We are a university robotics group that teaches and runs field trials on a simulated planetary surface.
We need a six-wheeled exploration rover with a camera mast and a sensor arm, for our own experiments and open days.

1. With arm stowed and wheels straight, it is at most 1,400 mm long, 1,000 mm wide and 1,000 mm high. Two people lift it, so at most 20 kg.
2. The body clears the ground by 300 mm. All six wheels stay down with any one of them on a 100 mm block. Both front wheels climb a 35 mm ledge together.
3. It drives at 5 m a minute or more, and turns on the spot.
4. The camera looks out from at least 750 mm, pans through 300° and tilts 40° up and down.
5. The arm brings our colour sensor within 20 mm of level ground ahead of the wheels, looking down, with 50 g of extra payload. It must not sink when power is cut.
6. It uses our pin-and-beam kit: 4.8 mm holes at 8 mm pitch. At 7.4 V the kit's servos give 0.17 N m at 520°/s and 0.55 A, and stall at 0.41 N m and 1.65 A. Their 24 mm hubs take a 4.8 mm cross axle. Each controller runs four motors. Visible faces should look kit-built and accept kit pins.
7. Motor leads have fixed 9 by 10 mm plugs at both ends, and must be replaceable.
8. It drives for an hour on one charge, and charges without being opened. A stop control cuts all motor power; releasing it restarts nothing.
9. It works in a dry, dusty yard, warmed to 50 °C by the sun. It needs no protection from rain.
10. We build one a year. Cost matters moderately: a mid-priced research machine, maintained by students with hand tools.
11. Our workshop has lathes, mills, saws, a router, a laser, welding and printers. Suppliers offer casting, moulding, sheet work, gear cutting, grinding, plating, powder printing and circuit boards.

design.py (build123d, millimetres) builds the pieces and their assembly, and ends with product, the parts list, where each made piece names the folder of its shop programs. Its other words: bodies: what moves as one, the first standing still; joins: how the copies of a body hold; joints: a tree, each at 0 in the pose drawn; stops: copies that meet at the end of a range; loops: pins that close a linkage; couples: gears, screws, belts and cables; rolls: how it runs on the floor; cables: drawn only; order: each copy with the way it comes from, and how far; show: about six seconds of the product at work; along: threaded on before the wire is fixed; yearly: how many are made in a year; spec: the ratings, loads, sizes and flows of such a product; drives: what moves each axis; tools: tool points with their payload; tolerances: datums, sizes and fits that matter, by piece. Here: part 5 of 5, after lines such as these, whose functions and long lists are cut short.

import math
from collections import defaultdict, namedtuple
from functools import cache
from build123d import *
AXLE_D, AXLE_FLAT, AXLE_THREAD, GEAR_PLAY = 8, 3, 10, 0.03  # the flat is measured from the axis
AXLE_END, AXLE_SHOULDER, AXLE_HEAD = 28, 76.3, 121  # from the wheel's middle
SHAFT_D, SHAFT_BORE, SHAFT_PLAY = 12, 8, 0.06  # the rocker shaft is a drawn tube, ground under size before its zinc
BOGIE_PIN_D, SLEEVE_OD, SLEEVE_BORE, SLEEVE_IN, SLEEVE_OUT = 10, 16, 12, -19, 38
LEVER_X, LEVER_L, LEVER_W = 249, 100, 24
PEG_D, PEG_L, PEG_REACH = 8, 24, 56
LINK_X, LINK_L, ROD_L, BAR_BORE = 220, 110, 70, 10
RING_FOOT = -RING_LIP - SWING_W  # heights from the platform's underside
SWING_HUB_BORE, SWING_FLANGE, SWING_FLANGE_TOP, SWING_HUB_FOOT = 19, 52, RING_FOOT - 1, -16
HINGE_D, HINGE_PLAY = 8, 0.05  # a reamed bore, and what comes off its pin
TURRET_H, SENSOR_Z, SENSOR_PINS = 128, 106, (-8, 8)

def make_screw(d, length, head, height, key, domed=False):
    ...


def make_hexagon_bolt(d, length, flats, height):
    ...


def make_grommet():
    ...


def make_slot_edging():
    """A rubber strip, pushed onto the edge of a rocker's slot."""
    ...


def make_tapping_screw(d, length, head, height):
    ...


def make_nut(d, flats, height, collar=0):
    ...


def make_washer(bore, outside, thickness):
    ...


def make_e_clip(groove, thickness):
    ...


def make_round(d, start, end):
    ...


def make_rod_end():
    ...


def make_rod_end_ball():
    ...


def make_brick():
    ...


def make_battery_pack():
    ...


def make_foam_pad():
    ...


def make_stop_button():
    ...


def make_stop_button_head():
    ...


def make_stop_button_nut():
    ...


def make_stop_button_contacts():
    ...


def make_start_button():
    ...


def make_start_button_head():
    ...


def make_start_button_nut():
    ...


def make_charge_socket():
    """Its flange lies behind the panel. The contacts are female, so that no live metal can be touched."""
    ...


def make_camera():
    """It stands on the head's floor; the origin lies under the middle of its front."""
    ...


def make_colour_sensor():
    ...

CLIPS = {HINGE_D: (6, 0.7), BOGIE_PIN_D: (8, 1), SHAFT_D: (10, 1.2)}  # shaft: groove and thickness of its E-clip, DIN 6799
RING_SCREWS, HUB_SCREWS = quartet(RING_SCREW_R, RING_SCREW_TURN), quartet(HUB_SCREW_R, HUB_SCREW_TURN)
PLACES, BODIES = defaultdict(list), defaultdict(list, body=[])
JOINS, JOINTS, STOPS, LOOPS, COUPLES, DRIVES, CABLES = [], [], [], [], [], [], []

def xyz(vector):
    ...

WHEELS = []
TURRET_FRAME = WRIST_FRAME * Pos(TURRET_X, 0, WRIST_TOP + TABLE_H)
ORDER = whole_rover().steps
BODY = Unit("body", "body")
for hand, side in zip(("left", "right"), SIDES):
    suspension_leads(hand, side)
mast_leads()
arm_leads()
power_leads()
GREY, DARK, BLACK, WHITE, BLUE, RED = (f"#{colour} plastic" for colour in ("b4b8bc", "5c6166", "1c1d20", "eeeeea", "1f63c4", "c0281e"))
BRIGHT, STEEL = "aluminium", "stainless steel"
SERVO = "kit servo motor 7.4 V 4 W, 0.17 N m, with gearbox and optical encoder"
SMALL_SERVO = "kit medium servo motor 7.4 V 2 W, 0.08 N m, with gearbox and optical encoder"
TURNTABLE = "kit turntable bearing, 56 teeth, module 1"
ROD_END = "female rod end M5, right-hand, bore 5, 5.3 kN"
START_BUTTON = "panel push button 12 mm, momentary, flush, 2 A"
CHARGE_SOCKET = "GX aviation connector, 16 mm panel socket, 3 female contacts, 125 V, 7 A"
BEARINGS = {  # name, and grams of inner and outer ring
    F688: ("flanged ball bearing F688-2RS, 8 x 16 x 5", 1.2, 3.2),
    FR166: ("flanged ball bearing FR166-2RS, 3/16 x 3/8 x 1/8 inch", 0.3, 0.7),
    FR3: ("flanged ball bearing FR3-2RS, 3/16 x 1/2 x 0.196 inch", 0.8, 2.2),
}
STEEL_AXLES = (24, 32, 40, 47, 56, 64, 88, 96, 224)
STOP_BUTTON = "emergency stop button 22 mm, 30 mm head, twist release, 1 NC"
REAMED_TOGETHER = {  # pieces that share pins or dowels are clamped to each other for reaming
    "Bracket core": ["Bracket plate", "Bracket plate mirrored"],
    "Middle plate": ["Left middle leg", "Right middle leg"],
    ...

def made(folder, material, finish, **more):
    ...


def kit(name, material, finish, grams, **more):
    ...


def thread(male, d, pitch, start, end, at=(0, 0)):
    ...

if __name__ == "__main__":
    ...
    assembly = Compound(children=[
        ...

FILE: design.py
        *[place * make_screw(4, 30, 7, 4, 3) for place in PLACES["M4x30 screw"]],  # M4x30 screw
        *[place * make_screw(4, 35, 7, 4, 3) for place in PLACES["M4x35 screw"]],  # M4x35 screw
        *[place * make_screw(4, 40, 7, 4, 3) for place in PLACES["M4x40 screw"]],  # M4x40 screw
        *[place * make_screw(4, 45, 7, 4, 3) for place in PLACES["M4x45 screw"]],  # M4x45 screw
        *[place * make_screw(4, 12, 7.6, 2.2, 2.5, domed=True) for place in PLACES["Wheel screw, thread lock"]],  # Wheel screw, thread lock
        *[place * make_screw(4, 20, 7.6, 2.2, 2.5, domed=True) for place in PLACES["M4x20 button screw"]],  # M4x20 button screw
        *[place * make_hexagon_bolt(5, 45, 8, 3.5) for place in PLACES["M5x45 bolt"]],  # M5x45 bolt
        *[place * make_screw(5, 40, 8.5, 5, 4) for place in PLACES["M5x40 screw"]],  # M5x40 screw
        *[place * make_tapping_screw(2.9, 9.5, 5.5, 2.4) for place in PLACES["Tapping screw"]],  # Tapping screw
        *[place * make_tapping_screw(3.5, 19, 6.6, 2.9) for place in PLACES["Belly screw"]],  # Belly screw
        *[place * make_washer(4.3, 9, 0.8) for place in PLACES["M4 washer"]],  # M4 washer
        *[place * make_washer(5.3, 10, 1) for place in PLACES["M5 washer"]],  # M5 washer
        *[place * make_nut(4, 7, 3.2, 1.8) for place in PLACES["M4 lock nut"]],  # M4 lock nut
        *[place * make_nut(5, 8, 4.7, 1.5) for place in PLACES["M5 lock nut"]],  # M5 lock nut
        *[place * make_nut(5, 8, 4.7) for place in PLACES["M5 nut"]],  # M5 nut
        *[place * make_e_clip(*CLIPS[HINGE_D]) for place in PLACES["E-clip 6"]],  # E-clip 6
        *[place * make_e_clip(*CLIPS[BOGIE_PIN_D]) for place in PLACES["E-clip 8"]],  # E-clip 8
        *[place * make_e_clip(*CLIPS[SHAFT_D]) for place in PLACES["E-clip 10"]],  # E-clip 10
        *[place * make_washer(5.3, 10, LEVER_X - LINK_X - 4) for place in PLACES["Link spacer"]],  # Link spacer
        *[place * make_foam_pad() for place in PLACES["Foam pad"]],  # Foam pad
        *[place * make_grommet() for place in PLACES["Grommet"]],  # Grommet
        *[place * make_slot_edging() for place in PLACES["Slot edging"]],  # Slot edging
        *[place * make_round(PEG_D, 0, PEG_L) for place in PLACES["Stop peg"]],  # Stop peg
        *[place * make_round(5, -ROD_L, 0) for place in PLACES["Link rod"]],  # Link rod
        *[place * make_rod_end() for place in PLACES["Rod end"]],  # Rod end
        *[place * make_rod_end_ball() for place in PLACES["Rod end ball"]],  # Rod end ball
        *[place * make_brick() for place in PLACES["Controller brick"]],  # Controller brick
        *[place * make_battery_pack() for place in PLACES["Battery pack"]],  # Battery pack
        *[place * make_stop_button() for place in PLACES["Stop button"]],  # Stop button
        *[place * make_stop_button_head() for place in PLACES["Stop button head"]],  # Stop button head
        *[place * make_stop_button_nut() for place in PLACES["Stop button nut"]],  # Stop button nut
        *[place * make_stop_button_contacts() for place in PLACES["Stop button contacts"]],  # Stop button contacts
        *[place * make_start_button() for place in PLACES["Start button"]],  # Start button
        *[place * make_start_button_head() for place in PLACES["Start button head"]],  # Start button head
        *[place * make_start_button_nut() for place in PLACES["Start button nut"]],  # Start button nut
        *[place * make_charge_socket() for place in PLACES["Charging socket"]],  # Charging socket
        *[place * make_nut(16, 18, 2) for place in PLACES["Charging socket nut"]],  # Charging socket nut
        *[place * make_camera() for place in PLACES["Camera"]],  # Camera
        *[place * make_colour_sensor() for place in PLACES["Colour sensor"]],  # Colour sensor
    ])

product = {
    "name": "Six-wheeled rocker-bogie rover robot with camera mast and arm",
    "yearly": 1,
    "pieces": {
        "Wheel drum": made("wheel_drum", "PA12", BLACK),
        "Wheel spider": made("wheel_spider", "PA12", BLACK),
        "Wheel axle": made("wheel_axle", "stainless steel 303", STEEL, threads=[thread(False, 4, 0.7, AXLE_END, AXLE_END + AXLE_THREAD)]),
        "Wheel gear": made("wheel_gear", "acetal (POM)", BLACK),
        "Bracket core": made("bracket_core", "PA12", GREY),
        "Bracket plate": made("bracket_plate", "ABS", GREY),
        "Bracket plate mirrored": made("bracket_plate_mirrored", "ABS", GREY),
        "Left middle leg": made("left_middle_leg", "PA12", GREY),
        "Right middle leg": made("right_middle_leg", "PA12", GREY),
        "Middle plate": made("middle_plate", "ABS", GREY),
        "Front steering block": made("front_steering_block", "PA12", GREY),
        "Rear steering block": made("rear_steering_block", "PA12", GREY),
        "Rocker front tube": made("rocker_front_tube", "aluminium 6061-T6", BRIGHT),
        "Rocker rear tube": made("rocker_rear_tube", "aluminium 6061-T6", BRIGHT),
        "Bogie tube": made("bogie_tube", "aluminium 6063-T6", BRIGHT),
        "Differential bar": made("differential_bar", "aluminium 6063-T6", BRIGHT),
        "Bar beam": made("bar_beam", "aluminium 6063-T6", BRIGHT),
        "Spacer": made("spacer", "aluminium 6061-T6", BRIGHT),
        "Rocker hub": made("rocker_hub", "aluminium 6061-T6", BRIGHT),
        "Bogie sleeve": made("bogie_sleeve", "aluminium 6061-T6", BRIGHT),
        "Rocker shaft": made("rocker_shaft", "alloy steel 42CrMo4", "zinc steel"),
        "Short hinge pin": made("short_hinge_pin", "stainless steel 303", STEEL),
        "Hinge pin": made("hinge_pin", "stainless steel 303", STEEL),
        "Elbow pin": made("elbow_pin", "stainless steel 303", STEEL),
        "Bogie pin": made("bogie_pin", "stainless steel 303", STEEL),
        "Differential lever": made("differential_lever", "aluminium 6061-T6", BRIGHT),
        "Pivot plate": made("pivot_plate", "aluminium 6061-T6", BRIGHT),
        "Left bogie beam": made("left_bogie_beam", "PA12", GREY),
        "Right bogie beam": made("right_bogie_beam", "PA12", GREY),
        "Belly tile": made("belly_tile", "ABS", GREY),
        "Side rail": made("side_rail", "PA12", GREY),
        "Side wall": made("side_wall", "ABS", GREY),
        "Front frame": made("front_frame", "ABS", GREY),
        "Cross frame": made("cross_frame", "ABS", GREY),
        "Rear wall": made("rear_wall", "ABS", GREY),
        "Front deck": made("front_deck", "ABS", GREY),
        "Middle deck": made("middle_deck", "ABS", GREY),
        "Rear deck": made("rear_deck", "ABS", GREY),
        "Bar bracket": made("bar_bracket", "PA12", GREY),
        "Power tray": made("power_tray", "PA12", GREY),
        "Battery strap": made("battery_strap", "ABS", GREY),
        "Power board": made("power_board", "FR4", "green plastic"),
        "Antenna panel": made("antenna_panel", "ABS", DARK),
        "Antenna post": made("antenna_post", "PA12", DARK),
        "Mast tower": made("mast_tower", "PA12", GREY),
        "Mast neck": made("mast_neck", "PA12", GREY),
        "Head yoke": made("head_yoke", "PA12", GREY),
        "Head floor": made("head_floor", "ABS", GREY),
        "Head front": made("head_front", "PA12", GREY),
        "Head back": made("head_back", "PA12", GREY),
        "Head lid": made("head_lid", "ABS", DARK),
        "Shoulder ledge": made("shoulder_ledge", "PA12", GREY),
        "Shoulder platform": made("shoulder_platform", "PA12", GREY),
        "Upper arm root": made("upper_arm_root", "PA12", GREY),
        "Upper arm": made("upper_arm", "PA12", GREY),
        "Elbow cheek": made("elbow_cheek", "PA12", GREY),
        "Forearm root": made("forearm_root", "PA12", GREY),
        "Forearm": made("forearm", "PA12", GREY),
        "Wrist": made("wrist", "PA12", GREY),
        "Turret": made("turret", "PA12", GREY),
        "Joint gear": made("joint_gear", "aluminium 6061-T6", BRIGHT),
        "Lift gear": made("lift_gear", "alloy steel 42CrMo4", "zinc steel"),
        "Lift wheel": made("lift_wheel", "phosphor bronze", "bronze"),
        "Elbow wheel": made("elbow_wheel", "phosphor bronze", "bronze"),
        "Worm": made("worm", "alloy steel 42CrMo4", "blackened steel"),
        "Swing ring": made("swing_ring", "aluminium 7075-T6", "black anodised aluminium", threads=[thread(False, 3, 0.5, RING_FOOT, 0, p) for p in RING_SCREWS]),
        "Swing hub": made("swing_hub", "aluminium 6061-T6", BRIGHT, threads=[thread(False, 3, 0.5, SWING_HUB_FOOT, SWING_FLANGE_TOP, p) for p in HUB_SCREWS]),
        "Servo case": kit(SERVO, "ABS", WHITE, 74),
        "Servo hub": kit(SERVO, "ABS", "#f26a1b plastic", 6),
        "Turret motor": kit(SMALL_SERVO, "ABS", WHITE, 38),
        "Turret motor output": kit(SMALL_SERVO, "ABS", RED, 2),
        "Turntable ring": kit(TURNTABLE, "acetal (POM)", BLACK, 8),
        "Turntable base": kit(TURNTABLE, "ABS", BLACK, 5),
        "Gear 8T": kit("hardened steel kit spur gear, module 1, 8 teeth, cross bore", "stainless steel 420", STEEL, 2),
        "Gear 12T": kit("hardened steel kit spur gear, module 1, 12 teeth, cross bore", "stainless steel 420", STEEL, 5.2),
        "Gear 24T": kit("aluminium kit spur gear, module 1, 24 teeth, cross bore", "aluminium 7075-T6", BRIGHT, 4.2),
        "Gear 36T": kit("aluminium kit spur gear, module 1, 36 teeth, cross bore", "aluminium 7075-T6", BRIGHT, 9.5),
        "Gear 40T": kit("aluminium kit spur gear, module 1, 40 teeth, cross bore", "aluminium 7075-T6", BRIGHT, 12.5),
        "Idler gear 40T": kit("aluminium kit spur gear, module 1, 40 teeth, 7 wide, cross bore", "aluminium 7075-T6", BRIGHT, 24),
        "Bevel gear": kit("hardened steel kit bevel gear, module 1, 12 teeth, cross bore", "stainless steel 420", STEEL, 2.2),
        "Cross axle 48": kit("kit cross axle 4.8 x 48", "acetal (POM)", BLACK, 0.9),
        **{f"Steel axle {length}": kit(f"hardened steel kit cross axle 4.8 x {length}", "stainless steel 420", STEEL, length / 10) for length in STEEL_AXLES},
        "Short pin": kit("slotted plastic spring pin 4.8 x 12", "acetal (POM)", BLUE, 0.2),
        "Pin": kit("slotted plastic spring pin 4.8 x 16", "acetal (POM)", BLACK, 0.27),
        "Blue pin": kit("slotted plastic spring pin 4.8 x 16", "acetal (POM)", BLUE, 0.27),
        "Long pin": kit("slotted plastic spring pin 4.8 x 24", "acetal (POM)", BLUE, 0.4),
        "Stop pin": kit("kit friction pin 4.8 x 16 with stop bush", "PC", GREY, 0.35),
        **{f"{size.name} {ring} ring": kit(name, "bearing steel", "steel", g) for size, (name, *grams) in BEARINGS.items() for ring, g in zip(("inner", "outer"), grams)},
        "Swing bearing inner ring": {"bought": "BEARING 6805"},
        "Swing bearing outer ring": {"bought": "BEARING 6805"},
        "Circlip": kit("shaft circlip DIN 471 25 x 1.2, groove 23.9 x 1.3", "spring steel", "blackened spring steel", 1.8, flexible=True),
        "Rocker bush": kit("flanged plain bush 12 x 14 x 12, flange 20, plastic", "filled pa6 with solid lubricant", DARK, 0.94),
        "Bogie bush": kit("flanged plain bush 10 x 12 x 10, flange 18, plastic", "filled pa6 with solid lubricant", DARK, 0.71),
        "Bar bush": kit("flanged plain bush 8 x 10 x 5.5, flange 15, plastic", "filled pa6 with solid lubricant", DARK, 0.37),
        "M3x16 screw": {"bought": "ISO4762 M3x16"},
        "M4x30 screw": {"bought": "ISO4762 M4x30"},
        "M4x35 screw": {"bought": "ISO4762 M4x35"},
        "M4x40 screw": {"bought": "ISO4762 M4x40"},
        "M4x45 screw": {"bought": "ISO4762 M4x45"},
        "Wheel screw, thread lock": {"bought": "ISO7380 M4x12"},
        "M4x20 button screw": {"bought": "ISO7380 M4x20"},
        "M5x45 bolt": {"bought": "ISO4017 M5x45"},
        "M5x40 screw": {"bought": "ISO4762 M5x40"},
        "Tapping screw": {"bought": "TAPPING 2.9x9.5"},
        "Belly screw": {"bought": "TAPPING 3.5x19"},
        "M4 washer": {"bought": "ISO7089 M4"},
        "M5 washer": {"bought": "ISO7089 M5"},
        "M4 lock nut": {"bought": "ISO10511 M4"},
        "M5 lock nut": {"bought": "ISO7040 M5"},
        "M5 nut": {"bought": "ISO4032 M5"},
        "E-clip 6": {"bought": "DIN6799 6"},
        "E-clip 8": {"bought": "DIN6799 8"},
        "E-clip 10": {"bought": "DIN6799 10"},
        "Link spacer": kit("aluminium round spacer M5 x 25, plain, outside 10", "aluminium 6061-T6", BRIGHT, 3.8),
        "Foam pad": kit("self-adhesive foam pad 60 x 14 x 3", "foam", "black foam", 0.4),
        "Grommet": kit("open rubber grommet for a 16 mm hole, 16 x 14, 1.5 mm panel", "rubber", "black rubber", 0.7, flexible=True),
        "Slot edging": kit("rubber edging strip for a 1.5 mm panel, cut to 70 mm", "rubber", "black rubber", 0.9, flexible=True),
        "Stop peg": {"bought": "ISO2338 8x24"},
        "Link rod": {"bought": "ROD M5x70"},
        "Rod end": kit(ROD_END, "zinc steel", "zinc steel", 12.2, threads=[thread(False, 5, 0.8, -27, -16)]),
        "Rod end ball": kit(ROD_END, "bearing steel", "chrome", 3.8),
        "Controller brick": kit("programmable controller brick with 4 motor drivers 2 A, 4 sensor inputs, USB and radio, 7.4 V", "ABS", WHITE, 165),
        "Battery pack": kit("lithium-ion battery pack 7.4 V 7.5 Ah 40 A with protection and thermistor", "PVC", BLUE, 300),
        "Stop button": kit(STOP_BUTTON, "PA6", BLACK, 14, threads=[thread(True, 22, 1.5, -13, -0.5)]),
        "Stop button head": kit(STOP_BUTTON, "PA6", RED, 9),
        "Stop button nut": kit(STOP_BUTTON, "PA6", GREY, 4, threads=[thread(False, 22, 1.5, -8, -2)]),
        "Stop button contacts": kit(STOP_BUTTON, "PA6", GREY, 17),
        "Start button": kit(START_BUTTON, "stainless steel 304", STEEL, 5, threads=[thread(True, 12, 0.75, -12, 0)]),
        "Start button head": kit(START_BUTTON, "stainless steel 304", STEEL, 0.8),
        "Start button nut": kit(START_BUTTON, "nickel brass", "nickel", 1.1, threads=[thread(False, 12, 0.75, -5, -2)]),
        "Charging socket": kit(CHARGE_SOCKET, "zinc alloy, nickel plated", "nickel", 12, threads=[thread(True, 16, 1, 0, 11.5)]),
        "Charging socket nut": kit(CHARGE_SOCKET, "brass, nickel plated", "nickel", 1.4, threads=[thread(False, 16, 1, 0, 2)]),
        "Camera": kit("USB camera 5 V 1 W", "ABS", BLACK, 60),
        "Colour sensor": kit("kit colour sensor 5 V", "ABS", WHITE, 14),
    },
    "bodies": dict(BODIES),
    "joins": JOINS,
    "joints": JOINTS,
    "stops": STOPS,
    "loops": LOOPS,
    "couples": COUPLES,
    "drives": DRIVES,
    "rolls": {"along": [0, -1, 0], "wheels": WHEELS},
    "tools": [{"on": "Turret-1", "at": xyz((TURRET_FRAME * Pos(0, 0, SENSOR_Z)).position), "payload_kg": 0.05}],
    # The power board's circuit has still to be worked out; the next five lines say what it must do.
    # Supply: one rail, 7.4 V from a 40 A pack through an XT60, 4 mm2 wires and a 30 A blade fuse; all eighteen motors at stall take 29.7 A.
    # The start button turns the power board's four transistors on, and the rail holds them on through the stop button's closed contact.
    # The stop button cuts the rail, which stays off when the button is released.
    # Five outlets, each with a 7.5 A blade fuse and 0.75 mm2 cores, feed the bricks, which talk by radio.
    # The socket in the rear deck takes an 8.4 V 2 A charger: through a 3 A fuse to the pack, with the pack's thermistor on its third contact.
    # Lift and elbow stand on their worms without power; the other axes have only their motors' drag, as the kit's servos have no brake.
    # The encoders only count: after a start each axis is zeroed at low power, against what it meets past its range.
    # Left and right brick: front drive, front steering and middle drive of their side. Rear brick: both rear drives and steerings.
    # Arm brick: both lift motors, elbow, wrist, and the colour sensor. Master brick: pan, tilt, swing, turret, and the camera on USB.
    "cables": CABLES,
    "order": ORDER,
    "show": [
        {"move": {"roll": 300, "mast pan": -60, "mast tilt": 15}, "seconds": 1.5},
        {"move": {"front left steering": -45, "front right steering": 45, "rear left steering": 45, "rear right steering": -45, "shoulder swing": 90}, "seconds": 1.5},
        {"move": {"elbow": 140, "shoulder lift": 25, "wrist": 60, "mast pan": 10}, "seconds": 1.5},
        {"move": {"elbow": 232, "shoulder lift": -17.5, "wrist": -20, "turret": 90, "mast tilt": 40}, "seconds": 2},
    ],
    "tolerances": {"together": [[piece, mate] for piece, mates in REAMED_TOGETHER.items() for mate in mates]},
    "spec": {"grams": 15000, "volts": 7.4},
}
